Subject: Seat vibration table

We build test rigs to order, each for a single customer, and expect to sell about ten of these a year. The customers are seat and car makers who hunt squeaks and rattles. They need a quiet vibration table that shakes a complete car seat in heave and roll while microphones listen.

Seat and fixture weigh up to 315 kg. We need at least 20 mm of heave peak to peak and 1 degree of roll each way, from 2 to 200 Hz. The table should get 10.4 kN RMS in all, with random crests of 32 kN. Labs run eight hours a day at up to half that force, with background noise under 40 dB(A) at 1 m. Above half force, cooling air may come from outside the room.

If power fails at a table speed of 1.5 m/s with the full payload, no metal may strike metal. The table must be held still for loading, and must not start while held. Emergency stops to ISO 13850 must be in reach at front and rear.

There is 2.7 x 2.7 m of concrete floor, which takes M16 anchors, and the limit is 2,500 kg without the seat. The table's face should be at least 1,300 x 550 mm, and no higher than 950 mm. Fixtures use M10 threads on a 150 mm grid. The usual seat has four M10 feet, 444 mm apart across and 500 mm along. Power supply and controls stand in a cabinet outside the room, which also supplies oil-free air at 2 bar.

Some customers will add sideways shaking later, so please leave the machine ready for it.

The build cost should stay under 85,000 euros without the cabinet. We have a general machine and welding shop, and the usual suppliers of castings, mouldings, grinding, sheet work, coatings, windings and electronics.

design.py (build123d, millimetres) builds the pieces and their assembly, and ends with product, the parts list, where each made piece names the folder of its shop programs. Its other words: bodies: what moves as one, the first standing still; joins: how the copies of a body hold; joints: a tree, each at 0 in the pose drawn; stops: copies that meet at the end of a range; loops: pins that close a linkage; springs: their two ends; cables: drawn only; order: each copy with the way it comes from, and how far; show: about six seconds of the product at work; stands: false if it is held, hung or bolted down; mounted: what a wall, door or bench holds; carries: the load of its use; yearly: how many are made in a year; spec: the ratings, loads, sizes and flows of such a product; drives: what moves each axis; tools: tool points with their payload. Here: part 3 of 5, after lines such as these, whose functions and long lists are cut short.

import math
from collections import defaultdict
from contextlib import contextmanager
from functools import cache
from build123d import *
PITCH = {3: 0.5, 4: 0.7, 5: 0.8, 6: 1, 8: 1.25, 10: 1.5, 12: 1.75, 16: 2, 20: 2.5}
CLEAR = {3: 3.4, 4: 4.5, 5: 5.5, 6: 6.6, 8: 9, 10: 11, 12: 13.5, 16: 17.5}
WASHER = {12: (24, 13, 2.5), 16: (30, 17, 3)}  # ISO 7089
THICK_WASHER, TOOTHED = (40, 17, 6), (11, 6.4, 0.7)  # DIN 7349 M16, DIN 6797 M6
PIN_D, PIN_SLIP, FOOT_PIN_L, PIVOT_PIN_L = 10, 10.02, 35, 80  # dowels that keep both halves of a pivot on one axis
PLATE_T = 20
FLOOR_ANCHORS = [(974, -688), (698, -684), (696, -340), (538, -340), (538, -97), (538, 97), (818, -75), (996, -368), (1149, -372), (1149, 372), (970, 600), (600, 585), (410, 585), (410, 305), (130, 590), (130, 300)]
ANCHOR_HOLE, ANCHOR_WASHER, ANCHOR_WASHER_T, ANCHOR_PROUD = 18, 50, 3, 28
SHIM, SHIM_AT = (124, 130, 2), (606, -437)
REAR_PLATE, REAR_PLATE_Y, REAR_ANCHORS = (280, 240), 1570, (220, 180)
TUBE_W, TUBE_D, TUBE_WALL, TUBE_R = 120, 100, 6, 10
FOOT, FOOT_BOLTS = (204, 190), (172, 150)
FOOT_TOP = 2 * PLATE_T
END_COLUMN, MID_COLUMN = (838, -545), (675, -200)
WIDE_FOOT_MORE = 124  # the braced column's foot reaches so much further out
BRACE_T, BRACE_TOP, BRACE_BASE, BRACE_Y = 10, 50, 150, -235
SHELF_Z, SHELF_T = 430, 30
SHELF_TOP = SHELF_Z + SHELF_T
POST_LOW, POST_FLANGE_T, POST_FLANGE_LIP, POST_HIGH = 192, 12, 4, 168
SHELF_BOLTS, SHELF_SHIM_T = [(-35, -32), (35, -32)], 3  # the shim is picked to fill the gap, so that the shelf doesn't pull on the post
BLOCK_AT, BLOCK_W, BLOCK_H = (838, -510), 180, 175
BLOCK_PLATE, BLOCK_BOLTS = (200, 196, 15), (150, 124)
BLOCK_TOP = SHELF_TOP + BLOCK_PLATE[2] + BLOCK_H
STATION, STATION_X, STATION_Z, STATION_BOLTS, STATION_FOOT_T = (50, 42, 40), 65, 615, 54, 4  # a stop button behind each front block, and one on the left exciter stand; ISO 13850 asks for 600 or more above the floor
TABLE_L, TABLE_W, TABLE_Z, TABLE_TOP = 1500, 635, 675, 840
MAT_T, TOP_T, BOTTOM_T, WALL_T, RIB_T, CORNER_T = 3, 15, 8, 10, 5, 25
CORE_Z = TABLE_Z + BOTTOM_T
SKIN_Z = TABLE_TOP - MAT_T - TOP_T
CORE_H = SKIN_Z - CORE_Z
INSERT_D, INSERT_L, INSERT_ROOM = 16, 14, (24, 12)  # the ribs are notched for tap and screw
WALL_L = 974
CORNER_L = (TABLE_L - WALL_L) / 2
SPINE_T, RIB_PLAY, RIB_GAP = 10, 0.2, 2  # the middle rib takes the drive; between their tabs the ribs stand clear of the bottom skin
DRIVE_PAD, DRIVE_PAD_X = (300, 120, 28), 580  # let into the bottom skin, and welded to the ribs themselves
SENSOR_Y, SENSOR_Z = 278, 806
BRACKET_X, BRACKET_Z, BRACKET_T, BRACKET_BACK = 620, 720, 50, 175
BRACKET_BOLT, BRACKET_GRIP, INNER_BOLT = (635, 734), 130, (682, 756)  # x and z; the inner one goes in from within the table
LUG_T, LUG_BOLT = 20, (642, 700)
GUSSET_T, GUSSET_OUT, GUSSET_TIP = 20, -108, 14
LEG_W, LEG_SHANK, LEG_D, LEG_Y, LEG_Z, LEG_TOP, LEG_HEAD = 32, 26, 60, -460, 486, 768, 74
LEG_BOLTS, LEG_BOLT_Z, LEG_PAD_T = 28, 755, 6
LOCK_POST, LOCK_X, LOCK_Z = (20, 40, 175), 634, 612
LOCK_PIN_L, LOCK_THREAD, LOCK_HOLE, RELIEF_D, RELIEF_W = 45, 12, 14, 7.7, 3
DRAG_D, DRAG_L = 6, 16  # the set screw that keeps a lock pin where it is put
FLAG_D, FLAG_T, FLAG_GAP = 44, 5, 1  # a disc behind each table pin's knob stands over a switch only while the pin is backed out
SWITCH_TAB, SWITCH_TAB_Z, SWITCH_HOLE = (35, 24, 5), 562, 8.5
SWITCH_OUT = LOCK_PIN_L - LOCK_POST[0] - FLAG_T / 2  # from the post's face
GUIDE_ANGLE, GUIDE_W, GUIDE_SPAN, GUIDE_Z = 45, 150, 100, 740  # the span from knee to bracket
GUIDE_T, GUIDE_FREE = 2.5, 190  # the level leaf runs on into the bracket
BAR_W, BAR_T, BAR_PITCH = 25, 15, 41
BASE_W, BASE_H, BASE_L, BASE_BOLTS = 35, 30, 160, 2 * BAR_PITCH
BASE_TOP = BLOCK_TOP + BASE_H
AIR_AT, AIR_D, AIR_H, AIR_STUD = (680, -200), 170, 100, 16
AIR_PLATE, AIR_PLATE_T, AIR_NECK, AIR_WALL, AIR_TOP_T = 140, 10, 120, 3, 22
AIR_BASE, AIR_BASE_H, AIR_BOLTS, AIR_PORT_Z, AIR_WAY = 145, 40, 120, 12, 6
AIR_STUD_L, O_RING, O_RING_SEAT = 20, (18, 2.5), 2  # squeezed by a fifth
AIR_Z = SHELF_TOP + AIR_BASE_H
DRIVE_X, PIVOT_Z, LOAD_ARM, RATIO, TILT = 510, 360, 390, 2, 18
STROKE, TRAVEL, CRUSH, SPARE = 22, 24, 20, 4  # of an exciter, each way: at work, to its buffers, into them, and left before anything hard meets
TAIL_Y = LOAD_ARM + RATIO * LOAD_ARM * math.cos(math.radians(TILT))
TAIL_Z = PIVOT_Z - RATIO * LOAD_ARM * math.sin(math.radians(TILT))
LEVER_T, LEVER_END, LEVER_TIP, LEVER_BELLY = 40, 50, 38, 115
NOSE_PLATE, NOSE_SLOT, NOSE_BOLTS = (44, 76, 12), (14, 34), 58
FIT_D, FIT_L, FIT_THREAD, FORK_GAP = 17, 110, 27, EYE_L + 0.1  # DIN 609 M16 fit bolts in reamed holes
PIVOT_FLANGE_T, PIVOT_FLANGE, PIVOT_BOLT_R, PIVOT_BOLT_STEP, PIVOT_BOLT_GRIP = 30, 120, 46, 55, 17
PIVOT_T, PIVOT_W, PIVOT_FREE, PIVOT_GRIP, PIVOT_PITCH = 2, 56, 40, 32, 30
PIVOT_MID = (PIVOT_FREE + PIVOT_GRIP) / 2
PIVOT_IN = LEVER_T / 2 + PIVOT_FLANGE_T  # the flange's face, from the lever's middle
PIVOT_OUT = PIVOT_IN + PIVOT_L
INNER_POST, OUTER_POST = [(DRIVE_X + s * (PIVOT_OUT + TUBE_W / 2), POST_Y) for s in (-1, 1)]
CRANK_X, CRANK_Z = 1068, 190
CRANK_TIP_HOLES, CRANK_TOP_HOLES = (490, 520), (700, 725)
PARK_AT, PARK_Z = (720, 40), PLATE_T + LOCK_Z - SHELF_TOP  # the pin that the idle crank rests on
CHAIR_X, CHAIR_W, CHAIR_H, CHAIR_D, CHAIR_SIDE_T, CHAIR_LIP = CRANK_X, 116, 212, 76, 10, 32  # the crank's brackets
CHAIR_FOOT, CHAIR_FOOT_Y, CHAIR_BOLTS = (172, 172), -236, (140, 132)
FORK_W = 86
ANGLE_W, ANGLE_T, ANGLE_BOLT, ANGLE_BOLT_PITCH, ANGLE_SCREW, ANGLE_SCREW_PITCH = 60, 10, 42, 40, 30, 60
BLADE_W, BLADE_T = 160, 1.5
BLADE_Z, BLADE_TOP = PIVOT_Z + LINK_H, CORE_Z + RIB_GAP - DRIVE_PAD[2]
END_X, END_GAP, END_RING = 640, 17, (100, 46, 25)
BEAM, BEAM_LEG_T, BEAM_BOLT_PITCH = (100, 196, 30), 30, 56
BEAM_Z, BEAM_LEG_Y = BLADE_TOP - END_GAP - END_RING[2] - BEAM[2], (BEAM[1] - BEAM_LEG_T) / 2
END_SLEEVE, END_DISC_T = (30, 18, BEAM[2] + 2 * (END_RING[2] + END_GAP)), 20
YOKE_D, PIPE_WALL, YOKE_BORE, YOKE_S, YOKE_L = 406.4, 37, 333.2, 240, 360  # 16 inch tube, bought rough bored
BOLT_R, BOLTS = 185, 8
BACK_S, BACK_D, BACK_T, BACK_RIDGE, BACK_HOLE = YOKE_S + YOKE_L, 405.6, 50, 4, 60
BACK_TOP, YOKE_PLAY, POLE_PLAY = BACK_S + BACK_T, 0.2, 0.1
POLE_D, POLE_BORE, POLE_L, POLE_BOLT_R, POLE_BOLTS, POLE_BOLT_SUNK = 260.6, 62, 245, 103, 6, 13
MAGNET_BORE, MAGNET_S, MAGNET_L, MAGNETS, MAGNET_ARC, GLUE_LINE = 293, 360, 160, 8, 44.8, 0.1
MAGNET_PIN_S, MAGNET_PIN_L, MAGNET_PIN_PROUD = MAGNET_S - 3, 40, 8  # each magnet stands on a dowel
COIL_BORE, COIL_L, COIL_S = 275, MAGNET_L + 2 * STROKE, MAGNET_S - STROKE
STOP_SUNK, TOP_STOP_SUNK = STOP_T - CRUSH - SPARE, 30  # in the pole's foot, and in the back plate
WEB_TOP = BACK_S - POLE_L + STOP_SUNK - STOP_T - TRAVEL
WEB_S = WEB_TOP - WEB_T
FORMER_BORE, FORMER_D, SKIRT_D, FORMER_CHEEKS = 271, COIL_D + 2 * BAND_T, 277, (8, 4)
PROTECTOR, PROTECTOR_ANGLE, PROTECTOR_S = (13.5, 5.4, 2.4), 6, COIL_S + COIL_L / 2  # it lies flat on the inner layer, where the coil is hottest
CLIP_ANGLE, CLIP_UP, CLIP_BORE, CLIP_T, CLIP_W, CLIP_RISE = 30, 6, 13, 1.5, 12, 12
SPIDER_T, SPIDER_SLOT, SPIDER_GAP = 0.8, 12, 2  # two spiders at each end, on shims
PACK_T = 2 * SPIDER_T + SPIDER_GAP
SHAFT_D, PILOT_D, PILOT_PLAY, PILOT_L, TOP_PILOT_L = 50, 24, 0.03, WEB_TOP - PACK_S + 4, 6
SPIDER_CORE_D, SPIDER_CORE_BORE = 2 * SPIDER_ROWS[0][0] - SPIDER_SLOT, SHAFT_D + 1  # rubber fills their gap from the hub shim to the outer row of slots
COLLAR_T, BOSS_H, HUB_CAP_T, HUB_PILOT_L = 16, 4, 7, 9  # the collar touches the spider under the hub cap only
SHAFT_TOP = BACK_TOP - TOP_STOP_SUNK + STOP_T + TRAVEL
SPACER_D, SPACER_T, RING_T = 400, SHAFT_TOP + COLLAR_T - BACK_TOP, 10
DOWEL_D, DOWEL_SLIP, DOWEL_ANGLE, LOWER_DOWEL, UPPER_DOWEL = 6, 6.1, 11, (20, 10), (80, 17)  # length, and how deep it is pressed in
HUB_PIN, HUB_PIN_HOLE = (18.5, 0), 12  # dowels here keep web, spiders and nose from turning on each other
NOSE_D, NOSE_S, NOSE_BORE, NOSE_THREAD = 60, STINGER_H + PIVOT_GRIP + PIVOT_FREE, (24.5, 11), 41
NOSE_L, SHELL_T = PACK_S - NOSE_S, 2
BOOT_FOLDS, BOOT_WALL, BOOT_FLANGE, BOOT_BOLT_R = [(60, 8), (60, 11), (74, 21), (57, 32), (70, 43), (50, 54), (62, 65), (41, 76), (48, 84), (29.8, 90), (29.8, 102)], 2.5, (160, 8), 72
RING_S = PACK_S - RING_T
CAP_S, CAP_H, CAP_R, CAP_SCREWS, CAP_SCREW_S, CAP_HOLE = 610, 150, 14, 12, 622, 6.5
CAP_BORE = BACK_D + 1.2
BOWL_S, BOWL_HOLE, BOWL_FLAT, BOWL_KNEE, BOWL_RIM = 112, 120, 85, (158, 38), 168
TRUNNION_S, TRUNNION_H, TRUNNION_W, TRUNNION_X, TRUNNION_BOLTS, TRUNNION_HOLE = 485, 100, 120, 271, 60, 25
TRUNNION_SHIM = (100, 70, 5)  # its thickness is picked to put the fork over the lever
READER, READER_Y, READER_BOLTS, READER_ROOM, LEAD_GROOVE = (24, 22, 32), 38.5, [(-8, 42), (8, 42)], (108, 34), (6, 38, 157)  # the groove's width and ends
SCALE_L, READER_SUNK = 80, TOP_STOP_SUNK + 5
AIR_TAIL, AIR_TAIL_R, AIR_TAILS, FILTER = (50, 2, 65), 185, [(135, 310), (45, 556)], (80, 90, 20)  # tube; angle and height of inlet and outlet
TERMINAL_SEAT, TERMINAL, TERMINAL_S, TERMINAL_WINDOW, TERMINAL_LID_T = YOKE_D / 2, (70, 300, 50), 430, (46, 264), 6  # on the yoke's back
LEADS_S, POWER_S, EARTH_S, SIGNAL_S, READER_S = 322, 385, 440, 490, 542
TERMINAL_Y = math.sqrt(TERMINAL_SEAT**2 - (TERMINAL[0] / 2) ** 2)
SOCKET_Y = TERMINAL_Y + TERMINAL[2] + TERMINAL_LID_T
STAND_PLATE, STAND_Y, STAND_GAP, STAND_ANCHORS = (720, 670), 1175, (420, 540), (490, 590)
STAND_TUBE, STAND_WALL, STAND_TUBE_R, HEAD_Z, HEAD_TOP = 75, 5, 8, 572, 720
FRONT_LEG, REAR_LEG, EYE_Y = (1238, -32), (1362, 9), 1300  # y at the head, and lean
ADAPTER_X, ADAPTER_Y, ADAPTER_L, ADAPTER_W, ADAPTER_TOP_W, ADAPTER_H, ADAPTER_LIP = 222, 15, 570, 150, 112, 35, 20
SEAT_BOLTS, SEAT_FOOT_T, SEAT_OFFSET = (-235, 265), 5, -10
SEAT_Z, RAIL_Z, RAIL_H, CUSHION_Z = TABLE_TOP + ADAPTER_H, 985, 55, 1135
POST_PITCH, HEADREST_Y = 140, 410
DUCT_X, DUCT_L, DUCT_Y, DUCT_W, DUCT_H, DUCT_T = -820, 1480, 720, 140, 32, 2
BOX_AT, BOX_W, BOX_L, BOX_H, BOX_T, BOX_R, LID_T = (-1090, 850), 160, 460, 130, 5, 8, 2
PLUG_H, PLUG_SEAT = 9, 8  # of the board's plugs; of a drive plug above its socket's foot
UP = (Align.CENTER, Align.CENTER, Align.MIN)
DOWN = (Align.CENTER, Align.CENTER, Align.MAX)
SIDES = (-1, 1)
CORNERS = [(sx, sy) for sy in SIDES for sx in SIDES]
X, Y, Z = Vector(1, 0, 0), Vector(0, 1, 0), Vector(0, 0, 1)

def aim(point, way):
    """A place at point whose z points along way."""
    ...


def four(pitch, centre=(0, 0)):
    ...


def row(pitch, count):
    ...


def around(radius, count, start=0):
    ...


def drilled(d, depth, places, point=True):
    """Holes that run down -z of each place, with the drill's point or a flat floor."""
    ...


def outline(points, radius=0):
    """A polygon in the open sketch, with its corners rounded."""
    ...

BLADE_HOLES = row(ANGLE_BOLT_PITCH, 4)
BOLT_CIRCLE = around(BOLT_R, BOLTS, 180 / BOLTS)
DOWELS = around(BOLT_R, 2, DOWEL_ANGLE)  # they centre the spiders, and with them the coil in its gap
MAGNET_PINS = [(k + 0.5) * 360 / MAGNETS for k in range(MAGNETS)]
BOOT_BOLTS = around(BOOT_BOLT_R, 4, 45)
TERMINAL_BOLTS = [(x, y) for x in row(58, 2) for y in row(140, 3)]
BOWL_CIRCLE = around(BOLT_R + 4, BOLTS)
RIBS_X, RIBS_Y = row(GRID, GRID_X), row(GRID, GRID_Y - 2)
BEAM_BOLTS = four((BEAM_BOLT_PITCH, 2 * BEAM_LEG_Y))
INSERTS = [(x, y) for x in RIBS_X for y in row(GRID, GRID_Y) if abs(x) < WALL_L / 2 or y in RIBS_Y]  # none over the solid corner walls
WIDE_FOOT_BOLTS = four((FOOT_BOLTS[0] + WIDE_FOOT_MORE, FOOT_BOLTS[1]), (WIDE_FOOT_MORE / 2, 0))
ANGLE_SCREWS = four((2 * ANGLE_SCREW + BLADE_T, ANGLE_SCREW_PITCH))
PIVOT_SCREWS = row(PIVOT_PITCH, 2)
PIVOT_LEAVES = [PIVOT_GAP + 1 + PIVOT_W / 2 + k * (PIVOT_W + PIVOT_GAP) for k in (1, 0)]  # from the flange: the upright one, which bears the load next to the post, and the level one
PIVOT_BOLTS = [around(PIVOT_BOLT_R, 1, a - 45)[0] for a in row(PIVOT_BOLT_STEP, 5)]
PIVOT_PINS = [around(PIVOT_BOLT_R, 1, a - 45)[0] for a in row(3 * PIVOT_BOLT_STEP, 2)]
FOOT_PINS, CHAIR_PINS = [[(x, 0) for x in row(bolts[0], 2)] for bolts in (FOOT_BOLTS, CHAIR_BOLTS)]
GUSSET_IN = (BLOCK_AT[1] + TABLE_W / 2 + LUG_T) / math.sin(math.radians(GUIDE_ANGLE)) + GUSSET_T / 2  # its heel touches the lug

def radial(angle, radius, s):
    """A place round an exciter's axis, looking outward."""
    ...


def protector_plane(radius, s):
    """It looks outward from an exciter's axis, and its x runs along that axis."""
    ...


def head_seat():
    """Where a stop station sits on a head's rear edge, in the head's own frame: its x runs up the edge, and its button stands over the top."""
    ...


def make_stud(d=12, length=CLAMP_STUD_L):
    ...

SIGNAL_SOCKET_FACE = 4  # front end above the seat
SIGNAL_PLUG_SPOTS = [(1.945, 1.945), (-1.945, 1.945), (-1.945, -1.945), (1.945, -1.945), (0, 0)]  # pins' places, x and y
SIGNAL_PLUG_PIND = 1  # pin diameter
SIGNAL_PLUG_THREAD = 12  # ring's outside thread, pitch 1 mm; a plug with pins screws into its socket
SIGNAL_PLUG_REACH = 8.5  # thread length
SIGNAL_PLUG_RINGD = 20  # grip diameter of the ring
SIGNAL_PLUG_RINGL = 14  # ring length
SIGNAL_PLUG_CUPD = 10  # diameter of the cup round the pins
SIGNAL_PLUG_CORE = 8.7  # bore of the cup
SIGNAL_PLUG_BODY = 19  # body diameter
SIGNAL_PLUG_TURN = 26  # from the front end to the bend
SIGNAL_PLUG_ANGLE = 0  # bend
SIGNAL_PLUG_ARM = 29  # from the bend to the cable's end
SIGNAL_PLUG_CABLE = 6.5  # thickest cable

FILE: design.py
def make_signal_plug_body():
    arm = Location((0, 0, SIGNAL_PLUG_TURN), (0, SIGNAL_PLUG_ANGLE, 0))
    with BuildPart() as body:
        with Locations((0, 0, 0.4)):
            Cylinder(SIGNAL_PLUG_CUPD / 2, SIGNAL_PLUG_RINGL + 1, align=(Align.CENTER, Align.CENTER, Align.MIN))
        with Locations((0, 0, SIGNAL_PLUG_RINGL + 0.1)):
            Cylinder(SIGNAL_PLUG_BODY / 2, SIGNAL_PLUG_TURN - SIGNAL_PLUG_RINGL - 0.1, align=(Align.CENTER, Align.CENTER, Align.MIN))
        with Locations((0, 0, SIGNAL_PLUG_TURN)):
            Sphere(SIGNAL_PLUG_BODY / 2)  # the elbow, hidden in a straight plug
        with BuildSketch(Plane(arm)):
            Circle(SIGNAL_PLUG_BODY / 2)
        extrude(amount=SIGNAL_PLUG_ARM - 10)
        with BuildSketch(Plane(arm * Location((0, 0, SIGNAL_PLUG_ARM - 10)))):
            Circle(SIGNAL_PLUG_BODY / 2 - 0.8)
            with PolarLocations(SIGNAL_PLUG_BODY / 2 - 0.8, 12):  # the gland nut's grip
                Circle(0.7, mode=Mode.SUBTRACT)
        extrude(amount=10)
        with BuildSketch(Plane(arm * Location((0, 0, SIGNAL_PLUG_ARM)))):
            Circle(SIGNAL_PLUG_CABLE / 2)
        extrude(amount=-12, mode=Mode.SUBTRACT)
        with BuildSketch():
            Circle(SIGNAL_PLUG_CORE / 2)
        extrude(amount=SIGNAL_PLUG_REACH + 0.5, mode=Mode.SUBTRACT)
        with Locations((0, SIGNAL_PLUG_CORE / 2, 0.4)):  # the key
            Box(0.7, 0.5, SIGNAL_PLUG_REACH + 0.5, align=(Align.CENTER, Align.CENTER, Align.MIN))
        with Locations(*SIGNAL_PLUG_SPOTS):
            Cylinder(SIGNAL_PLUG_PIND / 2 + 0.03, 2 * SIGNAL_PLUG_RINGL, mode=Mode.SUBTRACT)
    return body.part


def make_signal_plug_ring():
    with BuildPart() as ring:
        Cylinder(SIGNAL_PLUG_THREAD / 2, SIGNAL_PLUG_RINGL, align=(Align.CENTER, Align.CENTER, Align.MIN))
        chamfer(ring.faces().sort_by(Axis.Z)[0].edges(), 0.4)
        with BuildSketch(Plane.XY.offset(SIGNAL_PLUG_REACH)):
            Circle(SIGNAL_PLUG_RINGD / 2)
            with PolarLocations(SIGNAL_PLUG_RINGD / 2, 24):
                Rectangle(0.7, 0.7, mode=Mode.SUBTRACT)
        extrude(amount=SIGNAL_PLUG_RINGL - SIGNAL_PLUG_REACH)
        Cylinder(SIGNAL_PLUG_CUPD / 2 + 0.1, 3 * SIGNAL_PLUG_RINGL, mode=Mode.SUBTRACT)
    return ring.part


def make_signal_plug_pins():
    with BuildPart() as pins:
        with BuildSketch(Plane.XY.offset(1.5)):
            with Locations(*SIGNAL_PLUG_SPOTS):
                Circle(SIGNAL_PLUG_PIND / 2)
        extrude(amount=SIGNAL_PLUG_RINGL - 1.5)
        chamfer(pins.faces().group_by(Axis.Z)[0].edges(), 0.2 * SIGNAL_PLUG_PIND)
    return pins.part


# ================================================================ the seat under test
def upholstery(rows, plane):
    """Lofts padded sections. A row: place along, half width, back, panel and bolster heights, and where the outer and inner seams lie."""
    sections = []
    for along, half, back, panel, bolster, seam, flute in rows:
        thick = panel - back
        sewn = panel - 0.07 * thick
        wing = lambda s: [(s * seam, sewn), (s * (0.55 * seam + 0.45 * half), 0.25 * panel + 0.75 * bolster), (s * (0.15 * seam + 0.85 * half), bolster - 0.08 * thick), (s * half, 0.45 * back + 0.55 * bolster), (s * 0.9 * half, back)]
        pleat = lambda a, b: [(a, sewn), (a + 14, panel - 0.02 * thick), ((a + b) / 2, panel), (b - 14, panel - 0.02 * thick), (b, sewn)]
        curves = [wing(-1)[::-1], pleat(-seam, -flute), pleat(-flute, flute), pleat(flute, seam), wing(1), [wing(1)[-1], wing(-1)[-1]]]
        lay = lambda p: plane.from_local_coords((*p, along))
        sections.append(Wire([Edge.make_spline([lay(p) for p in c]) if len(c) > 2 else Edge.make_line(*map(lay, c)) for c in curves]))
    return Solid.make_loft(sections)


CUSHION_ROWS = [(0, 218, 0, 45, 45, 150, 88), (14, 232, 0, 82, 84, 152, 88), (55, 246, 0, 112, 126, 152, 86), (150, 256, 0, 122, 156, 155, 80), (290, 256, 0, 112, 154, 158, 66), (420, 246, 0, 98, 118, 158, 52), (520, 236, 0, 84, 88, 158, 46)]
LOWER_BACK_ROWS = [(0, 222, 0, 85, 95, 130, 28), (60, 246, 0, 100, 150, 130, 28), (170, 260, 0, 112, 185, 130, 30), (270, 258, 0, 106, 172, 133, 33), (355, 249, 0, 92, 132, 135, 36), (400, 236, 0, 66, 90, 135, 37)]
UPPER_BACK_ROWS = [(335, 228, 4, 72, 80, 134, 36), (365, 243, 4, 104, 116, 134, 38), (430, 240, 4, 108, 114, 135, 50), (500, 221, 6, 100, 102, 138, 64), (550, 192, 12, 86, 86, 136, 70), (574, 145, 24, 68, 68, 108, 62)]
HEADREST_ROWS = [(0, 84, 50), (14, 102, 80), (50, 108, 104), (105, 100, 100), (152, 82, 78), (174, 58, 52), (182, 30, 28)]
RECLINE, BACK_AT, HEADREST_Z = 14, (300, 1178), 1832
HEADREST_POSTS = [(SEAT_OFFSET - 7 + s * POST_PITCH / 2, HEADREST_Y - 20) for s in SIDES]


def make_seat_upholstery():
    lean = math.radians(RECLINE)
    cushion = Plane((SEAT_OFFSET, -235, CUSHION_Z), x_dir=-X, z_dir=Y)
    back = Plane((SEAT_OFFSET, *BACK_AT), x_dir=-X, z_dir=(0, math.sin(lean), math.cos(lean)))
    with BuildPart() as seat:
        add(upholstery(CUSHION_ROWS, cushion))
        add(upholstery(LOWER_BACK_ROWS, back))
        add(upholstery(UPPER_BACK_ROWS, back))
        drilled(12, 120, [(x, y, HEADREST_Z - 20) for x, y in HEADREST_POSTS], point=False)
    return seat.part


def make_headrest():
    with BuildPart() as rest:
        for z, half, depth in HEADREST_ROWS:
            with BuildSketch(Plane.XY.offset(z)):
                RectangleRounded(2 * half, depth, 0.45 * depth)
        loft()
        drilled(12, 40, [aim((s * POST_PITCH / 2, 0, 0), -Z) for s in SIDES], point=False)
    return rest.part


def make_headrest_post():
    return make_stud(12, 180)


def make_seat_frame():
    with BuildPart() as frame:
        for s in SIDES:
            with Locations((s * (ADAPTER_X - 10), 75, RAIL_Z)):
                Box(48, 450, RAIL_H, align=UP)  # slide rail
            with Locations((s * (ADAPTER_X - 10) + SEAT_OFFSET, 60, RAIL_Z + RAIL_H)):
                Box(24, 400, CUSHION_Z - RAIL_Z - RAIL_H, align=UP)  # riser
        with Locations((SEAT_OFFSET, 40, CUSHION_Z)):
            Box(300, 420, 38, align=DOWN)  # pan
        for y, z, d in ((-125, 1078, 24), (-60, 1052, 22), (-140, 1014, 10), (230, 1075, 26)):  # cross tubes and release bar
            with Locations(aim((SEAT_OFFSET, y, z), X)):
                Cylinder(d / 2, 2 * ADAPTER_X - 20)
        with Locations((SEAT_OFFSET, -100, CUSHION_Z - 30)):
            Box(30, 70, 34, align=DOWN)  # height motor
    return frame.part


def seat_foot(rows, bolt):
    """A pressed foot from its pad on the adapter up to the rail. A row: height, width, front, rear."""
    with BuildPart() as foot:
        for z, width, front, rear in rows:
            with BuildSketch(Plane.XY.offset(z)):
                with Locations((0, (front + rear) / 2)):
                    RectangleRounded(width, rear - front, 14)
        loft(ruled=True)
        drilled(CLEAR[10], SEAT_FOOT_T, [(0, bolt, SEAT_FOOT_T)], point=False)
        with Locations((0, bolt, SEAT_FOOT_T)):
            Cylinder(13, RAIL_Z - SEAT_Z, align=UP, mode=Mode.SUBTRACT)
    return foot.part


def make_seat_front_foot():
    return seat_foot([(0, 100, -22, 130), (12, 96, -20, 130), (45, 84, 36, 140), (RAIL_Z - SEAT_Z, 62, 72, 160)], 0)


def make_seat_rear_foot():
    return seat_foot([(0, 80, -90, 24), (12, 76, -90, 22), (45, 66, -96, -20), (RAIL_Z - SEAT_Z, 56, -110, -40)], 0)


def make_seat_side_shield():
    with BuildPart() as shield:
        with BuildSketch(Plane.YZ):
            outline([(-170, 1120), (-120, 1040), (290, 1040), (320, 1240), (200, 1240), (-150, 1215)], 25)
        extrude(amount=22)
        with Locations(aim((8, 180, 1240), Z)):
            Cylinder(8, 70)  # belt stalk
    return shield.part


# ================================================================ where each copy stands, and the order in which it goes in
PLACES, BODIES, ORDER = defaultdict(list), defaultdict(list, frame=[]), [[]]
JOINS, JOINTS, LOOPS, SPRINGS, STOPS, DRIVES, CABLES, MOUNTED = [], [], [], [], [], [], [], []
SEATS, FLOOR, HERE = {}, {}, Location()
LOCKED = ", thread lock"


def xyz(v):
    return [round(c, 4) for c in Vector(v)]


def point(place, *p):
    return xyz((place * Location(p)).position)


def way(place, v):
    return (place * Location(v)).position - place.position


def copy_of(name, place, body):
    PLACES[name].append(place)
    BODIES[body].append(f"{name}-{len(PLACES[name])}")
    return BODIES[body][-1]


def step(copies, source, travel):
    ORDER[-1].append({"put": copies, **({"from": xyz(source), "travel": travel} if ORDER[-1] else {})})


def fit(name, place, source=Z, travel=150, body="frame", **joined):
    """Puts one copy in its place, coming from source, and joins it: weld=copy, glue=[copies] and so on."""
    copy = copy_of(name, place, body)
    step([copy], source, travel)
    JOINS.extend([copy, other, how] for how, others in joined.items() for other in ([others] if isinstance(others, str) else others))
    return copy


def screw_in(name, places, travel, body="frame", aside=None):
    """Copies that go in side by side, each along its own axis; under an overhang they come from aside first."""
    copies = [copy_of(name, place, body) for place in places]
    if aside:
        ORDER[-1].append({"put": copies, "path": [xyz(travel * way(places[0], Z)), *map(xyz, aside)]})
    else:
        step(copies, way(places[0], Z), travel)
    return copies


def screw_in_unit(name, parts, place):
    unit = [copy_of(f"{name} {part}", place, "frame") for part in parts]
    step(unit, way(place, Z), 40)
    return unit


def screws(d, length, places, body="frame"):
    return screw_in(f"Cap screw M{d}x{length}{LOCKED}", places, length + 10, body)


def bolts(length, places, body="frame"):
    return screw_in(f"Hexagon bolt M10x{length}{LOCKED}", places, length + 10, body)


def leaf_end(face, body):
    """One end of a leaf that carries the drive's force; face lies on its seat.
    Two M12 of class 12.9 at 130 N m press it on with 120 kN: friction alone holds 18 kN against 12 kN at most."""
    fit("Pivot clamp", face * Location((0, 0, PIVOT_T)), way(face, Z), 50, body)
    screws(12, 35, at(face, [(x, 0) for x in PIVOT_SCREWS], PIVOT_T + BAR_T), body)


def press_pins(name, places, seat, body="frame"):
    JOINS.extend([pin, seat, "press"] for pin in screw_in(name, places, 80, body))  # m6 in H7, drawn at the nominal size


def fit_bolt(centre, out, body):
    """Pins a fork to a bearing's sleeve."""
    on = lambda s, more=0: [aim(Vector(centre) + s * out * (FORK_W / 2 + more), s * out)]
    for s, name in ((1, "Fit bolt" + LOCKED), (-1, "Nut M16")):
        screw_in("Washer M16", on(s), 30, body)
        screw_in(name, on(s, WASHER[16][2]), FIT_L + 10 if s > 0 else 30, body)


def toothed(face):
    """A toothed washer on a spot that is masked from the coat; what goes on it stands on the place returned."""
    screw_in("Toothed washer", [face], 20)
    return face * Location((0, 0, TOOTHED[2]))


def earth_stud(head, nut, length):
    """The ring lugs under the nut are left off"""
    screw_in(f"Cap screw M6x{length}", [toothed(head)], length + 10)
    screw_in("Lock nut M6", [toothed(nut)], 20)


def at(frame, points, z, source=Z):
    return [frame * aim((x, y, z), source) for x, y in points]


@contextmanager
def group(name, source=Z, travel=500):
    """What is built aside, and then put in as one."""
    ORDER.append([])
    yield
    steps = ORDER.pop()
    ORDER[-1].append({"group": name, "steps": steps})
    ORDER[-1].append({"put": ["@" + name], "from": xyz(source), "travel": travel})


def lying(sx, sy, z, t):
    """A plate drawn for the front right corner, turned over or round for the others."""
    return Location((0, 0, z + t * (sx * sy > 0)), (180 * (sy > 0), 180 * (sx < 0), 0))


def across(x, y, z, t, sx=1):
    """An upright plate whose own x runs along sx * x, centred on y."""
    return Location(Plane((x, y + sx * t / 2, z), x_dir=sx * X, z_dir=-sx * Y))


def along(x, y, z, t, sy=1):
    """An upright plate whose own x runs along sy * y, centred on x."""
    return Location(Plane((x - sy * t / 2, y, z), x_dir=sy * Y, z_dir=sy * X))


def spring(copy, body, start, other, end):
    SPRINGS.append({"copy": copy, "from": [body, xyz(start)], "to": [other, xyz(end)]})


def hinge(name, on, moves, centre, axis, swing, flexes, **more):
    JOINTS.append({"name": name, "type": "hinge", "on": on, "moves": moves, "at": xyz(centre), "axis": xyz(axis), "range": [-swing, swing], "flexes": flexes, **more})


def corner_name(sx, sy):
    return f"{'front' if sy < 0 else 'rear'} {'left' if sx < 0 else 'right'}"


def anchor(frame, points):
    MOUNTED.extend(screw_in("Floor anchor", at(frame, points, PLATE_T + ANCHOR_PROUD), 60))
    screw_in("Anchor washer", at(frame, points, PLATE_T), 40)
    screw_in("Nut M16", at(frame, points, PLATE_T + ANCHOR_WASHER_T), 40)


def bolt_down(points, aside=None):
    screw_in("Hexagon bolt M12x35" + LOCKED, at(HERE, points, FOOT_TOP), 60, aside=aside)


SIDE = {-1: "A", 1: "B"}
PIVOT_FRAME = {sx: Location((sx * DRIVE_X, LOAD_ARM, PIVOT_Z)) for sx in SIDES}
CRANK_FRAME = {sx: Location((sx * CRANK_X, 0, CRANK_Z), (0, 0, 90 * sx)) for sx in SIDES}
EXCITER_FRAME = {sx: Location((sx * DRIVE_X, TAIL_Y, TAIL_Z), (-TILT, 0, 0)) for sx in SIDES}
GUIDE_FRAME = {(sx, sy): Location((sx * BLOCK_AT[0], -sy * BLOCK_AT[1], 0), (0, 0, sy * (90 - sx * GUIDE_ANGLE))) for sx, sy in CORNERS}
BOX_FRAME = Location((*BOX_AT, 0))
LEVER_SWING = round(math.degrees(math.asin(TRAVEL / (RATIO * LOAD_ARM))), 2)
HEAVE = TRAVEL / RATIO
LOCK_WAY, LOCK_TURN = LOCK_PIN_L - LOCK_POST[0], 360 / PITCH[LOCK_THREAD]  # a bare lock pin's travel, and its degrees a millimetre
CRANK_SWING = round(math.degrees(HEAVE / (CRANK_TOP_HOLES[0] - CRANK_Z)), 2)
SWAP = Location(Plane((0, 0, 0), x_dir=-X, z_dir=-Y))  # end for end, so that a pivot bar's top and front change places
ROLL = round(math.degrees(HEAVE / DRIVE_X) - 0.03, 1)


def pivot_seat(frame, end, post, source):
    return fit("Pivot seat", frame * Location((end * PIVOT_OUT, 0, 0)) * (SWAP if end > 0 else HERE), source, weld=post)


def lay_floor():
    for sx in SIDES:
        FLOOR[sx] = fit("Floor plate", lying(sx, -1, 0, PLATE_T))
        MOUNTED.append(FLOOR[sx])
        SEATS["park", sx] = fit("Lock post", Location((sx * PARK_AT[0], PARK_AT[1], PLATE_T), (0, 0, 90)), weld=FLOOR[sx])
        anchor(HERE, [(sx * x, y) for x, y in FLOOR_ANCHORS])
        MOUNTED.append(fit("Shim", Location((sx * SHIM_AT[0], SHIM_AT[1], 0))))
    MOUNTED.append(fit("Rear plate", Location((0, REAR_PLATE_Y, 0))))
    anchor(HERE, four(REAR_ANCHORS, (0, REAR_PLATE_Y)))
    MOUNTED.append(fit("Cable duct", Location(Plane((DUCT_X + DUCT_L / 2, DUCT_Y, DUCT_H), x_dir=Y, z_dir=-Z))))  # it only lies on the floor


def set_posts(sx):
    """The two posts of a lever's pivot, and the two brackets of a crank's. Each seat is milled after welding, from the dowel holes in its foot."""
    pins = lambda x, y, points: press_pins(f"Dowel 10x{FOOT_PIN_L}", at(Location((x, y, 0)), points, PLATE_T - FOOT_PIN_L / 2), FLOOR[sx])
    for name, (x, y), end, head in (("inner", INNER_POST, -sx, "Upper post"), ("outer", OUTER_POST, sx, "Shelf post")):
        pins(sx * x, y, FOOT_PINS)
        with group(f"{name} post {SIDE[sx]}"):
            below, z = fit("Post foot", Location((sx * x, y, PLATE_T))), FOOT_TOP
            for piece, height in (("Lower post", POST_LOW), ("Post flange", POST_FLANGE_T), (head, 0)):
                below, z = fit(piece, Location((sx * x, y, z)), weld=below), z + height
            SEATS["lever " + SIDE[sx], end] = pivot_seat(PIVOT_FRAME[sx], end, below, -end * X)
        bolt_down(four(FOOT_BOLTS, (sx * x, y)))
    for sy in SIDES:
        x, back = sx * CHAIR_X, sy * (PIVOT_OUT + PLATE_T)
        pins(x, -sy * CHAIR_FOOT_Y, CHAIR_PINS)
        with group(f"crank bracket {corner_name(sx, sy)}"):
            foot = fit("Crank foot", Location((x, -sy * CHAIR_FOOT_Y, PLATE_T)))
            upright = fit("Crank upright", across(x, back - sy * PLATE_T / 2, FOOT_TOP, PLATE_T), weld=foot)
            for s in SIDES:
                fit("Crank gusset", along(x + s * (CHAIR_W - CHAIR_SIDE_T) / 2, back, FOOT_TOP, CHAIR_SIDE_T, sy), sy * Y, weld=[foot, upright])
            fit("Crank lip", across(x, back + sy * (CHAIR_D - CHAIR_SIDE_T / 2), FOOT_TOP + CHAIR_LIP / 2, CHAIR_SIDE_T), sy * Y, weld=foot)
            SEATS["crank " + SIDE[sx], sx * sy] = pivot_seat(CRANK_FRAME[sx], sx * sy, upright, -sy * Y)
        bolt_down(four(CHAIR_BOLTS, (x, -sy * CHAIR_FOOT_Y)))


def pivot_blocks(frame, body, arm):
    """Two dowels through the arm locate both flanges."""
    press_pins(f"Dowel 10x{PIVOT_PIN_L}", [frame * aim((-PIVOT_PIN_L / 2, y, z), X) for y, z in PIVOT_PINS], arm, body)
    for end in SIDES:
        fit("Pivot block", frame * Location((end * PIVOT_IN, 0, 0), (180, 0, 0)) * (HERE if end > 0 else SWAP), way(frame, end * X), body=body)
        screw_in("Cap screw M12x35" + LOCKED, [frame * aim((end * (LEVER_T / 2 + PIVOT_BOLT_GRIP), y, z), end * X) for y, z in PIVOT_BOLTS], 200, body)


def pivot_leaves(frame, body, swing, **more):
    """A cross-spring pivot on each side: an upright and a level leaf, which cross in the axis and take the force lengthwise."""
    leaves = []
    for end in SIDES:
        for x, turn in zip(PIVOT_LEAVES, (SWAP, HERE)):
            middle = frame * Location((end * (PIVOT_IN + x), 0, 0)) * turn
            leaf = fit("Pivot leaf", middle * Location((0, 0, -PIVOT_T / 2)), way(middle, -Y), 120)
            for half, owner in ((0, "frame"), (180, body)):
                leaf_end(middle * Rotation(half, 0, 0) * Location((0, PIVOT_MID, -PIVOT_T / 2)), owner)
            if leaves or body.startswith("crank"):
                spring(leaf, "frame", point(middle, 0, PIVOT_MID, 0), body, point(middle, 0, -PIVOT_MID, 0))
            leaves.append(leaf)
    hinge(body, "frame", body, point(frame, -PIVOT_IN - PIVOT_LEAVES[0], 0, 0), way(frame, X), swing, leaves[0], **more)


def hang_lever(sx):
    body, x = "lever " + SIDE[sx], sx * DRIVE_X
    with group(body):
        lever = fit("Lever", along(x, 0, PIVOT_Z, LEVER_T), body=body)
        for centre, inside in (((x, 0, PIVOT_Z), "link "), ((x, TAIL_Y, TAIL_Z), "stinger ")):
            outer, inner = copy_of("Lever bearing outer ring", aim(centre, X), body), copy_of("Lever bearing inner sleeve", aim(centre, X), inside + SIDE[sx])
            step([outer, inner], X, 60)
            JOINS.append([outer, lever, "press"])
            LOOPS.append({"between": [inside + SIDE[sx], body], "type": "ball", "at": xyz(centre), "axis": xyz(X)})
        face = Location(Plane((x, -LEVER_END, PIVOT_Z), x_dir=X, z_dir=-Y))
        fit("Nose plate", face, -Y, body=body)
        screws(6, 25, at(face, [(0, s * NOSE_BOLTS / 2) for s in SIDES], NOSE_PLATE[2]), body)
        pivot_blocks(PIVOT_FRAME[sx], body, lever)
    pivot_leaves(PIVOT_FRAME[sx], body, LEVER_SWING)


def lock_pin(name, centre, ahead, post, screwed=0, flagged=False):
    """A screw pin in its post, so far screwed in; its knob or its flag meets the post at the end."""
    place = aim(centre + ahead * (screwed + LOCK_POST[0] / 2 - LOCK_PIN_L), -ahead)
    pin, = screw_in("Lock pin", [place], 60, name)
    flag = screw_in("Lock flag", [place * Location((0, 0, -FLAG_T))], 40, name) if flagged else []  # the knob is jammed against it
    knob = screw_in("Ball knob" + LOCKED, [place], 40, name)
    drag, = screw_in("Drag screw" + LOCKED, [Location(centre + Z * (LOCK_THREAD / 2 + DRAG_L))], 30)
    ends = [round((end - screwed) * LOCK_TURN) for end in (-LOCK_POST[0], LOCK_WAY - FLAG_T * flagged)]
    JOINTS.append({"name": name, "type": "screw", "on": "frame", "moves": name, "at": xyz(centre), "axis": xyz(ahead), "pitch": PITCH[LOCK_THREAD], "range": ends, "holds_by": [drag, pin], "comes_out": True})
    STOPS.append({"joint": name, "at": ends[1], "between": [*(flag or knob), post]})


def switch_face(sx, sy):
    return Vector(sx * (LOCK_X - LOCK_POST[0] / 2 - SWITCH_OUT), sy * (TABLE_W + LUG_T) / 2, LOCK_Z - FLAG_D / 2 - FLAG_GAP)


def lock_switch(sx, sy):
    """It drops out when the pin is 4 mm in, and the pin reaches its lug only after 8 mm."""
    face = switch_face(sx, sy)
    fit("Lock switch", Location(face), -Z, 50)
    for z, source in ((SWITCH_TAB_Z, -Z), (SWITCH_TAB_Z + SWITCH_TAB[2], Z)):
        screw_in("Lock switch nut", [aim((face.X, face.Y, z), source)], 30)


def hang_crank(sx):
    """The lateral bell crank stands idle in this set-up, and rests on its lock pin.
    The links and arms of the lateral, fore-aft and coupled set-ups are off the machine and aren't drawn"""
    body = "crank " + SIDE[sx]
    with group(body, travel=800):
        crank = fit("Bell crank", across(sx * CRANK_X, 0, CRANK_Z, LEVER_T, sx), body=body)
        pivot_blocks(CRANK_FRAME[sx], body, crank)
    pivot_leaves(CRANK_FRAME[sx], body, CRANK_SWING, after={"lock " + body: round(-LOCK_WAY * LOCK_TURN)})
    lock_pin("lock " + body, Vector(sx * PARK_AT[0], PARK_AT[1], PARK_Z), -Y, SEATS["park", sx], LOCK_WAY)


def station_frame(sx):
    return Location(Plane((sx * (BLOCK_AT[0] + STATION_X), BLOCK_AT[1] + BLOCK_W / 2, STATION_Z), x_dir=sx * X, z_dir=Y))


REAR_STATION = along(-DRIVE_X - TRUNNION_X - TRUNNION_SHIM[2] - STAND_TUBE / 2, EYE_Y, HEAD_Z, STAND_TUBE) * head_seat()  # on the left stand's outer head


def stop_station(frame):
    step([copy_of("Stop station case", frame, "frame"), copy_of("Stop station button", frame * aim((STATION[0] / 2, 0, STATION[2] / 2), X), "frame")], way(frame, Z), 60)
    screws(4, 12, at(frame, [(0, y) for y in row(STATION_BOLTS, 2)], STATION_FOOT_T))

def set_pedestal(sx, sy):
    spot = lambda p, z: Location((sx * p[0], -sy * p[1], z))
    braced, feet = (sx, sy) == (1, -1), []
    if sy > 0:
        fit("Shelf shim", Location((sx * OUTER_POST[0], OUTER_POST[1], SHELF_Z - SHELF_SHIM_T)))
    with group(f"pedestal {corner_name(sx, sy)}", travel=700):
        shelf = fit("Shelf", lying(sx, sy, SHELF_Z, SHELF_T))
        for p in [MID_COLUMN, END_COLUMN] if sy < 0 else [MID_COLUMN]:
            column = fit("Column", spot(p, FOOT_TOP), -Z, weld=shelf)
            if braced and p == MID_COLUMN:
                foot = fit("Wide foot", spot((p[0] + WIDE_FOOT_MORE / 2, p[1]), PLATE_T), -Z, weld=column)
                fit("Column brace", across(p[0] + TUBE_W / 2, BRACE_Y, FOOT_TOP, BRACE_T), X, 300, weld=[foot, column])
                feet += [(p[0] + x, p[1] + y) for x, y in WIDE_FOOT_BOLTS]
            else:
                fit("Column foot", spot(p, PLATE_T), -Z, weld=column)
                feet += four(FOOT_BOLTS, (sx * p[0], -sy * p[1]))
        post = fit("Lock post", spot((LOCK_X, -(TABLE_W + LUG_T) / 2), SHELF_TOP), weld=shelf)
        fit("Switch tab", spot((LOCK_X - (LOCK_POST[0] + SWITCH_TAB[0]) / 2, -(TABLE_W + LUG_T) / 2), SWITCH_TAB_Z) * Rotation(0, 0, 180 * (sx > 0)), weld=post)
        fit("Block plate", spot(BLOCK_AT, SHELF_TOP))
        fit("Pedestal block", spot(BLOCK_AT, SHELF_TOP + BLOCK_PLATE[2]) * Rotation(0, 0, 180 * (sy > 0)))
        under = [(sx * x, -sy * y) for x, y in four(BLOCK_BOLTS, BLOCK_AT) if sy < 0 or math.dist((x, -y), OUTER_POST) > TUBE_W / 2]
        screws(12, 70, at(HERE, under, SHELF_Z, -Z))
    bolt_down(feet, [-sx * 500 * X, 1000 * Z])
    if sy > 0:
        screws(12, 50, at(spot((OUTER_POST[0], -OUTER_POST[1]), 0), SHELF_BOLTS, SHELF_TOP))
    else:
        stop_station(station_frame(sx))
    base = spot(AIR_AT, SHELF_TOP) * Rotation(0, 0, 180 * (sx < 0))
    fit("Air spring base", base)
    screws(8, 60, at(base, four((AIR_BOLTS, AIR_BOLTS)), AIR_BASE_H))
    screw_in("Air fitting" if sy < 0 else "Air tee", [base * Location((AIR_BASE / 2, 0, AIR_PORT_Z), (0, 90, 0))], 40)
    fit("O-ring", spot(AIR_AT, AIR_Z - O_RING_SEAT / 2))
    bellows, top = copy_of("Air spring", spot(AIR_AT, AIR_Z), "frame"), spot(AIR_AT, AIR_Z + AIR_H - AIR_TOP_T)
    step([bellows, copy_of("Air spring top", top, "table")], Z, 150)
    spring(bellows, "frame", spot(AIR_AT, AIR_Z).position, "table", top.position)
    fit("Air spring spacer", spot(AIR_AT, AIR_Z + AIR_H), body="table")
    lock_switch(sx, sy)
    lock_pin(f"lock {corner_name(sx, sy)}", Vector(sx * LOCK_X, sy * (TABLE_W + LUG_T) / 2, LOCK_Z), sx * X, post, flagged=True)  # holds the table at mid-stroke for loading; backed out for running
    guide = GUIDE_FRAME[sx, sy]
    fit("Guide base", guide * Location((0, 0, BLOCK_TOP)))
    screws(10, 45, at(guide, [(0, s * BASE_BOLTS / 2) for s in SIDES], BASE_TOP))


def bridge_shelves(sx):
    """The table's own end stop, so that its swing doesn't go through the lever. With the armature's buffer and the springs it takes 360 J a side,
    as much as 315 kg coasting at full speed, or peak force held from mid-stroke, bring in."""
    level = lambda z, y=0: Location((sx * END_X, y, z))
    for sy in SIDES:
        fit("Stop leg", level(SHELF_TOP, sy * BEAM_LEG_Y))
    with group("stop beam " + SIDE[sx], travel=200):
        beam = fit("Stop beam", level(BEAM_Z))
        fit("Table buffer", level(BEAM_Z + BEAM[2]), glue=beam)
        fit("Table buffer", level(BEAM_Z - END_RING[2]), -Z, glue=beam)
    screws(12, 180, at(level(BEAM_Z), BEAM_BOLTS, BEAM[2]))


def hang_stop_disc(sx):
    """The drive pad meets the upper buffer, and this disc the lower one."""
    z = BLADE_TOP
    for name, t in (("Stop sleeve", END_SLEEVE[2]), ("Stop disc", END_DISC_T), ("Washer M16", WASHER[16][2]), ("Cap screw M16x160" + LOCKED, 0)):
        screw_in(name, [aim((sx * END_X, 0, z), -Z)], 170, "table", [sx * 200 * X, 600 * Z])
        z -= t


def set_stand(sx):
    x = sx * DRIVE_X
    with group("stand " + SIDE[sx], travel=800):
        base = fit("Stand plate", Location((x, STAND_Y, 0)))
        for s in SIDES:
            side = x + s * (TRUNNION_X + TRUNNION_SHIM[2] + STAND_TUBE / 2)
            legs = [fit(name, Location((side, y, HEAD_Z), (lean, 0, 0)), weld=base) for name, (y, lean) in (("Front leg", FRONT_LEG), ("Rear leg", REAR_LEG))]
            fit("Stand head", along(side, EYE_Y, HEAD_Z, STAND_TUBE), weld=legs)
            screw_in("Lifting eye", [Location((side, EYE_Y, HEAD_TOP))], 50)
    MOUNTED.append(base)
    anchor(HERE, four(STAND_ANCHORS, (x, STAND_Y)))


def dowels(size, frame, s, source, seat):
    length, deep = size
    press_pins(f"Dowel 6x{length}", at(frame, DOWELS, s - deep * source.Z, source), seat)


def build_armature(frame, arm):
    up, level = way(frame, Z), lambda s: frame * Location((0, 0, s))
    with group(arm, -up, 500):
        shaft = fit("Armature shaft", level(WEB_TOP), body=arm)
        fit("Stroke encoder scale", level(BACK_S - READER[2] / 2 - SCALE_L / 2), up, 200, arm, glue=shaft)
        web = fit("Armature web", level(WEB_S), -up, body=arm)
        former = fit("Coil former", level(WEB_S), up, 500, arm, glue=web)
        coil, band = (copy_of(name, level(COIL_S), arm) for name in ("Drive coil", "Coil band"))
        ORDER[-1].extend({"put": [copy], "in_place": "wound"} for copy in (coil, band))
        JOINS.extend([[coil, former, "glue"], [band, coil, "glue"]])
        bed = frame * Location(protector_plane(math.sqrt(COIL_BORE**2 - PROTECTOR[1] ** 2) / 2, PROTECTOR_S))
        protector = copy_of("Coil protector", bed, arm)
        ORDER[-1].append({"put": [protector], "path": [xyz(-20 * way(bed, Z)), xyz(300 * up)]})  # from the bore; it is potted in the slot with its lead
        JOINS.append([protector, former, "glue"])
        seat = frame * Rotation(0, 0, CLIP_ANGLE) * Location(Plane((SKIRT_D / 2, 0, WEB_S + CLIP_UP), x_dir=Y, z_dir=X))
        fit("Lead clip", seat, way(seat, Z), 30, arm)
        screws(4, 12, [seat * Location((0, 0, CLIP_T))], arm)  # it also takes the armature's earth lead
        with group("hub spacer of " + arm, -up, 150):
            spacer, (length, deep) = fit("Hub spacer", level(YOKE_S), body=arm), LOWER_DOWEL
            for s, source in ((WEB_S - deep, Z), (YOKE_S + deep, -Z)):
                press_pins(f"Dowel 6x{length}", at(frame, [HUB_PIN], s, source), spacer, arm)
    return web, coil


def spider_pack(name, frame, s, sense, arm):
    """Two spiders bonded to a rubber core, with shims at rim and hub that take the clamping; they are laid from s up (1) or down (-1)."""
    source, level = way(frame, sense * Z), lambda start, t: frame * Location((0, 0, s + sense * (start + t / 2) - t / 2))
    first, gap, second = level(0, SPIDER_T), level(SPIDER_T, SPIDER_GAP), level(SPIDER_T + SPIDER_GAP, SPIDER_T)
    with group(name, source, 150):  # bonded with primer and flexible epoxy, on pins under a flat plate
        inner = fit("Spider", first, source)
        fit("Rim shim", gap, source)
        fit("Hub shim", gap, source, body=arm)
        core = fit("Spider core", gap, source, glue=inner)
        outer = fit("Spider", second, source, glue=core)
    for spider, place in ((inner, first), (outer, second)):
        spring(spider, "frame", point(place, BOLT_R, 0, SPIDER_T / 2), arm, point(place, SHAFT_D / 2 - 2, 0, SPIDER_T / 2))
    spring(core, "frame", point(gap, SPIDER_CORE_D / 2, 0, SPIDER_GAP / 2), arm, point(gap, SPIDER_CORE_BORE / 2, 0, SPIDER_GAP / 2))  # glued to both, it bends with them


def fit_terminals(frame, name):
    on = lambda y, s: frame * Location(Plane((0, y, s), x_dir=-X, z_dir=Y))
    screw_in("Lead gland M25", [on(TERMINAL_SEAT, LEADS_S)], 40)
    screw_in("Cable gland M12", [on(TERMINAL_SEAT, READER_S)], 40)
    screws(6, 12, [toothed(on(TERMINAL_SEAT, EARTH_S))])  # the ring lugs under its head are left off
    fit("Terminal frame", on(TERMINAL_Y, TERMINAL_S), way(frame, Y))
    with group("terminal lid " + name, way(frame, Y), 60):
        fit("Terminal lid", on(SOCKET_Y - TERMINAL_LID_T, TERMINAL_S))
        screw_in("Drive socket", [on(SOCKET_Y, POWER_S)], 40)
        shell, insert, _ = screw_in_unit("Signal socket", ("shell", "insert", "contacts"), on(SOCKET_Y, SIGNAL_S))
        JOINS.append([insert, shell, "glue"])  # sealed in by its maker
    screws(5, 65, at(on(SOCKET_Y, TERMINAL_S), TERMINAL_BOLTS, 0))
    screw_in("Drive plug", [on(SOCKET_Y + PLUG_SEAT, POWER_S)], 40)
    screw_in_unit("Signal plug", ("body", "ring", "pins"), on(SOCKET_Y + SIGNAL_SOCKET_FACE - SIGNAL_PLUG_REACH, SIGNAL_S))


def build_exciter(sx):
    frame, name = EXCITER_FRAME[sx], SIDE[sx]
    arm, stinger = "armature " + name, "stinger " + name
    up, front = way(frame, Z), way(frame, -Y)
    level = lambda s, turn=0: frame * Location((0, 0, s), (0, 0, turn))
    with group("exciter " + name, up, 800):
        yoke = fit("Yoke", level(YOKE_S))  # stress relieved and ground after these welds
        for turn in (0, 180):
            fit("Trunnion", level(TRUNNION_S, turn) * Location((TRUNNION_X, 0, 0)), way(level(0, turn), X), weld=yoke)
        ports = [frame * radial(angle, AIR_TAIL_R, s) for angle, s in AIR_TAILS]
        tails = [fit("Air tail", port, way(port, Z), 60, weld=yoke) for port in ports]
        for angle in MAGNET_PINS:
            press_pins(f"Dowel 6x{MAGNET_PIN_L}", [frame * radial(angle, YOKE_BORE / 2 - MAGNET_PIN_PROUD, MAGNET_PIN_S)], yoke)
        magnets = [fit("Magnet", level(MAGNET_S, k * 360 / MAGNETS), up, 300, glue=yoke) for k in range(MAGNETS)]  # pushed down onto its dowel; glass beads in the epoxy keep its line
        with group("pole " + name, up, 400):  # let down on four jack screws, with a plastic sheet round it in the coil's place
            back = fit("Back plate", level(BACK_S))
            fit("Stroke encoder head", level(BACK_S) * Location((0, READER_Y, 0)), -up)
            screws(4, 25, at(frame, READER_BOLTS, BACK_TOP - READER_SUNK))
            pole = fit("Centre pole", level(BACK_S - POLE_L), -up)
            screws(12, 60, at(frame, around(POLE_BOLT_R, POLE_BOLTS), BACK_TOP - POLE_BOLT_SUNK))
            fit("Shorting sleeve", level(BACK_S - POLE_L), -up, 300, glue=pole)
            low_stop = fit("Stop buffer", level(WEB_TOP + TRAVEL), -up, glue=pole)
            top_stop = fit("Stop buffer", level(BACK_TOP - TOP_STOP_SUNK), up, glue=back)
        web, coil = build_armature(frame, arm)
        dowels(LOWER_DOWEL, frame, YOKE_S, -Z, yoke)
        dowels(UPPER_DOWEL, frame, BACK_TOP, Z, back)
        spider_pack("lower spiders " + name, frame, YOKE_S, -1, arm)
        # The nose goes onto its dowel and is held by its flats, while the shaft is screwed into it from above by its own, with thread lock.
        # 150 N m give 24 kN or more against 8 kN at peak force, and no torque passes the stinger's leaf.
        with group(stinger, -up, 200):
            fit("Armature nose", level(NOSE_S), body=arm)
            face = frame * Location((0, PIVOT_T / 2, NOSE_S - PIVOT_FREE / 2), (90, 0, 0))
            leaf = fit("Stinger leaf", face, front, body=stinger)
            leaf_end(face * Location((0, PIVOT_MID, 0)), arm)
            fit("Stinger fork", frame, -front, body=stinger)
            leaf_end(face * Location((0, -PIVOT_MID, 0)), stinger)  # tightened again with the table locked and the encoder at its middle
            boot = fit("Dust boot", level(BOWL_S + SHELL_T), up, 200)
        fit("Lower ring", level(RING_S + RING_T) * Rotation(0, 180, 0), -up, 300)
        screw_in("Countersunk screw M8x25" + LOCKED, at(frame, BOLT_CIRCLE, RING_S, -Z), 40)
        collar = fit("Stop collar", level(SHAFT_TOP), up, body=arm)
        fit("Spacer ring", level(BACK_TOP), up)
        top = BACK_TOP + SPACER_T
        spider_pack("upper spiders " + name, frame, top, 1, arm)
        fit("Upper ring", level(top + PACK_T), up)
        screws(10, 140, at(frame, BOLT_CIRCLE, top + PACK_T + RING_T))
        fit("Hub cap", level(top + PACK_T), up, body=arm)
        screw_in("Countersunk screw M12x40" + LOCKED, [level(top + PACK_T + HUB_CAP_T - 0.06)], 50, arm)  # tightened against the nose's flats
        fit("Exciter bowl", level(BOWL_S), -up, 300)
        screw_in("Button screw M5x10" + LOCKED, at(frame, BOWL_CIRCLE, RING_S - SHELL_T, -Z) + at(frame, BOOT_BOLTS, BOWL_S, -Z), 20)
        fit("Exciter cap", level(CAP_S + CAP_H) * Rotation(0, 180, 0), up, 200)
        for k in range(CAP_SCREWS):
            screw_in("Button screw M5x10" + LOCKED, [frame * radial(k * 360 / CAP_SCREWS, CAP_BORE / 2 + SHELL_T, CAP_SCREW_S)], 20)
        for port, tail in zip(ports, tails):
            fit("Air filter", port * Location((0, 0, AIR_TAIL[2] - FILTER[2])), way(port, Z), 40, clamp=tail)
        fit_terminals(frame, name)
    for s in SIDES:
        side = frame * Location(Plane((s * TRUNNION_X, 0, TRUNNION_S + TRUNNION_H / 2), x_dir=Y, z_dir=s * X))
        fit("Trunnion shim", side, way(frame, Y))
        bolts_at = lambda z: at(side, [(y, 0) for y in row(TRUNNION_BOLTS, 2)], TRUNNION_SHIM[2] + STAND_TUBE + z)
        screw_in("Thick washer", bolts_at(0), 30)  # the holes under them leave 4.5 each way to set the exciter over its lever
        screws(16, 120, bolts_at(THICK_WASHER[2]))
    fit_bolt(frame.position, sx * X, stinger)
    spring(boot, "frame", point(frame, BOOT_BOLT_R, 0, BOWL_S + SHELL_T), arm, point(frame, NOSE_D / 2, 0, BOWL_S + BOOT_FOLDS[-1][1]))
    JOINTS.append({"name": "exciter " + name, "type": "slide", "on": "frame", "moves": arm, "at": point(frame, 0, 0, MAGNET_S + MAGNET_L / 2), "axis": xyz(up), "range": [-TRAVEL, TRAVEL]})
    hinge(stinger, arm, stinger, point(frame, 0, 0, NOSE_S - PIVOT_FREE / 2), X, 0.25, leaf)
    STOPS.extend({"joint": "exciter " + name, "at": end, "between": pair} for end, pair in ((TRAVEL, [web, low_stop]), (-TRAVEL, [collar, top_stop])))
    # 122 turns of 282 mm give 50 N/A: 52 A RMS, 160 A peak, under 210 V up to 200 Hz. The sleeve keeps both half waves alike from 10 Hz, below which the stroke limits the force.
    # Coil (0.29 ohm hot) and sleeve make 0.42 kW at half the rated force, which the body sheds; the 1.7 kW of full force need the blower.
    DRIVES.append({"joint": "exciter " + name, "by": [magnets[0], coil], "rated": 2610, "peak": 8010, "speed": 3000})


def corner_bracket(sx, sy):
    mid = sy * (TABLE_W + LUG_T) / 2
    with group(f"bracket {corner_name(sx, sy)}", sy * Y, 200):
        bracket = fit("Right bracket" if sx * sy < 0 else "Left bracket", Location((sx * BRACKET_X, sy * TABLE_W / 2, BRACKET_Z), (0, 0, 180 * (sy > 0))), body="table")
        lug = fit("Bracket lug", across(sx * BRACKET_X, mid, BRACKET_Z, LUG_T, sx), -Z, body="table", weld=bracket)
        fit("Bracket gusset", GUIDE_FRAME[sx, sy] * across(GUSSET_IN, 0, BRACKET_Z, GUSSET_T), -Z, body="table", weld=[bracket, lug])
    head = lambda bolt, out, source: [aim((sx * bolt[0], sy * (TABLE_W / 2 + out), bolt[1]), source)]
    screws(12, BRACKET_GRIP + 20, head(BRACKET_BOLT, BRACKET_GRIP, sy * Y), "table")
    screws(12, 45, head(LUG_BOLT, LUG_T, sy * Y), "table")
    screw_in("Cap screw M12x45" + LOCKED, head(INNER_BOLT, -CORNER_T, -sy * Y), 90, "table", [sx * 200 * X])  # through the end wall's hole
    inside = sx * (BRACKET_X - LEG_W)  # the legs take the table while its links and end stops are off, and at the end of the buffers' crush
    leg = fit("Rest leg", Location(Plane((inside, -sy * LEG_Y, LEG_Z), x_dir=Z, z_dir=sx * X)), -sx * X, body="table")
    screws(8, 45, [aim((inside, -sy * LEG_Y + s * LEG_BOLTS / 2, LEG_BOLT_Z), -sx * X) for s in SIDES], "table")
    fit("Rest pad", Location((inside + sx * LEG_SHANK / 2, -sy * LEG_Y, LEG_Z - LEG_PAD_T)), -Z, body="table", glue=leg)


def blade_bolts(x, z, body):
    half = ANGLE_T + BLADE_T / 2
    screws(10, 35, [aim((x + half, y, z), X) for y in BLADE_HOLES], body)
    screw_in("Nut M10", [aim((x - half, y, z), -X) for y in BLADE_HOLES], 30, body)


def drive_link(sx):
    """The blade bends for roll; across its width it is stiff, and holds the table's pitch."""
    x, link, blade = sx * DRIVE_X, "link " + SIDE[sx], "blade " + SIDE[sx]
    centre = Location((x, 0, 0))
    for s in SIDES:
        fit("Blade angle", Location(Plane((x + s * BLADE_T / 2, 0, BLADE_TOP), x_dir=s * X, z_dir=-Z)), -Z, body="table")
    screws(10, 35, at(centre, ANGLE_SCREWS, BLADE_TOP - ANGLE_T, -Z), "table")
    with group(link, -Z, 300):
        fit("Drive link", Location((x, 0, PIVOT_Z)), body=link)
        for s in SIDES:
            fit("Blade angle", Location(Plane((x + s * BLADE_T / 2, 0, BLADE_Z), x_dir=s * X, z_dir=Z)), body=link)
        screws(10, 30, at(centre, ANGLE_SCREWS, BLADE_Z + ANGLE_T), link)
        leaf = fit("Drive blade", along(x, 0, (BLADE_Z + BLADE_TOP) / 2, BLADE_T), travel=200, body=blade)
        blade_bolts(x, BLADE_Z + ANGLE_BOLT, link)
    blade_bolts(x, BLADE_TOP - ANGLE_BOLT, "table")
    middle = (x, 0, (BLADE_Z + BLADE_TOP) / 2)
    hinge(blade, "table", blade, middle, X, 0.06, leaf)
    hinge(link, blade, link, middle, Y, 2.5, leaf)


def build_table():
    """Slotted plates, TIG welded upside down while the cells are open: ribs to the top skin and to each other, every rib's end to its wall, and the drive pads
    with 6 mm fillets to both sides of the spine and of two cross ribs. The bottom skin is then welded from outside to the walls, and with 6 mm fillets to pads and tabs; it carries none of the drive across it.
    At rated force with 315 kg the throats see a range of 10 MPa at most, and the skin's toes 16, where aluminium endures 12 and 25.
    It is stress relieved; then the payload face, the drive pads and the corner walls are milled."""
    mid = CORE_Z + CORE_H / 2
    # Heave along z and roll about y, in the plane of the four guide leaves. The table has no slide or pin: the leaves bend
    JOINTS.append({"name": "table", "type": "turn-slide", "on": "frame", "moves": "table", "at": [0, 0, GUIDE_Z + GUIDE_T / 2], "axis": xyz(Z), "about": xyz(Y), "range": {"slide": [-HEAVE, HEAVE], "turn": [-ROLL, ROLL]}})
    with group("table", travel=600):
        top = fit("Top skin", Location((0, 0, SKIN_Z)), body="table")
        cross = [fit("Cross rib" if abs(x) < WALL_L / 2 else "End rib", along(x, 0, mid, RIB_T), -Z, body="table", weld=top) for x in RIBS_X]
        ribs = [fit("Long rib" if y else "Spine rib", across(0, y, mid, RIB_T if y else SPINE_T), -Z, 200, "table", weld=[top, *cross]) for y in RIBS_Y]
        pads = [fit("Drive pad", Location((sx * DRIVE_PAD_X, 0, BLADE_TOP), (0, 0, 180 * (sx < 0))), -Z, body="table", weld=[ribs[1], *cross[::-sx][:2]]) for sx in SIDES]
        sides = [fit("Long wall", across(0, sy * (TABLE_W - WALL_T) / 2, mid, WALL_T), sy * Y, body="table", weld=[top, *cross[1:-1]]) for sy in SIDES]
        corners = [fit("Corner wall", across(sx * (TABLE_L - CORNER_L) / 2, sy * (TABLE_W - CORNER_T) / 2, mid, CORNER_T, sx), sy * Y, body="table", weld=[top, sides[sy > 0], cross[::-sx][0]]) for sx, sy in CORNERS]
        ends = [fit("End wall", along(sx * (TABLE_L - WALL_T) / 2, 0, mid, WALL_T), sx * X, body="table", weld=[top, *ribs, *corners[sx > 0::2]]) for sx in SIDES]
        fit("Bottom skin", Location((0, 0, TABLE_Z)), -Z, body="table", weld=sides + corners + ends + ribs + cross + pads)
        screw_in("Table insert", [Location((x, y, SKIN_Z + TOP_T - INSERT_L)) for x, y in INSERTS], 30, "table")
        fit("Face mat", Location((0, 0, TABLE_TOP - MAT_T)), body="table")
        for sx, sy in CORNERS:
            corner_bracket(sx, sy)
            screw_in("Accelerometer", [aim((sx * TABLE_L / 2, sy * SENSOR_Y, SENSOR_Z), sx * X)], 30, "table")
        for sx in SIDES:
            drive_link(sx)
    screws(12, 100, at(HERE, [(sx * AIR_AT[0], sy * AIR_AT[1]) for sx, sy in CORNERS], CORE_Z), "table")
    for sx in SIDES:
        fit_bolt((sx * DRIVE_X, 0, PIVOT_Z), -sx * X, "link " + SIDE[sx])
        hang_stop_disc(sx)
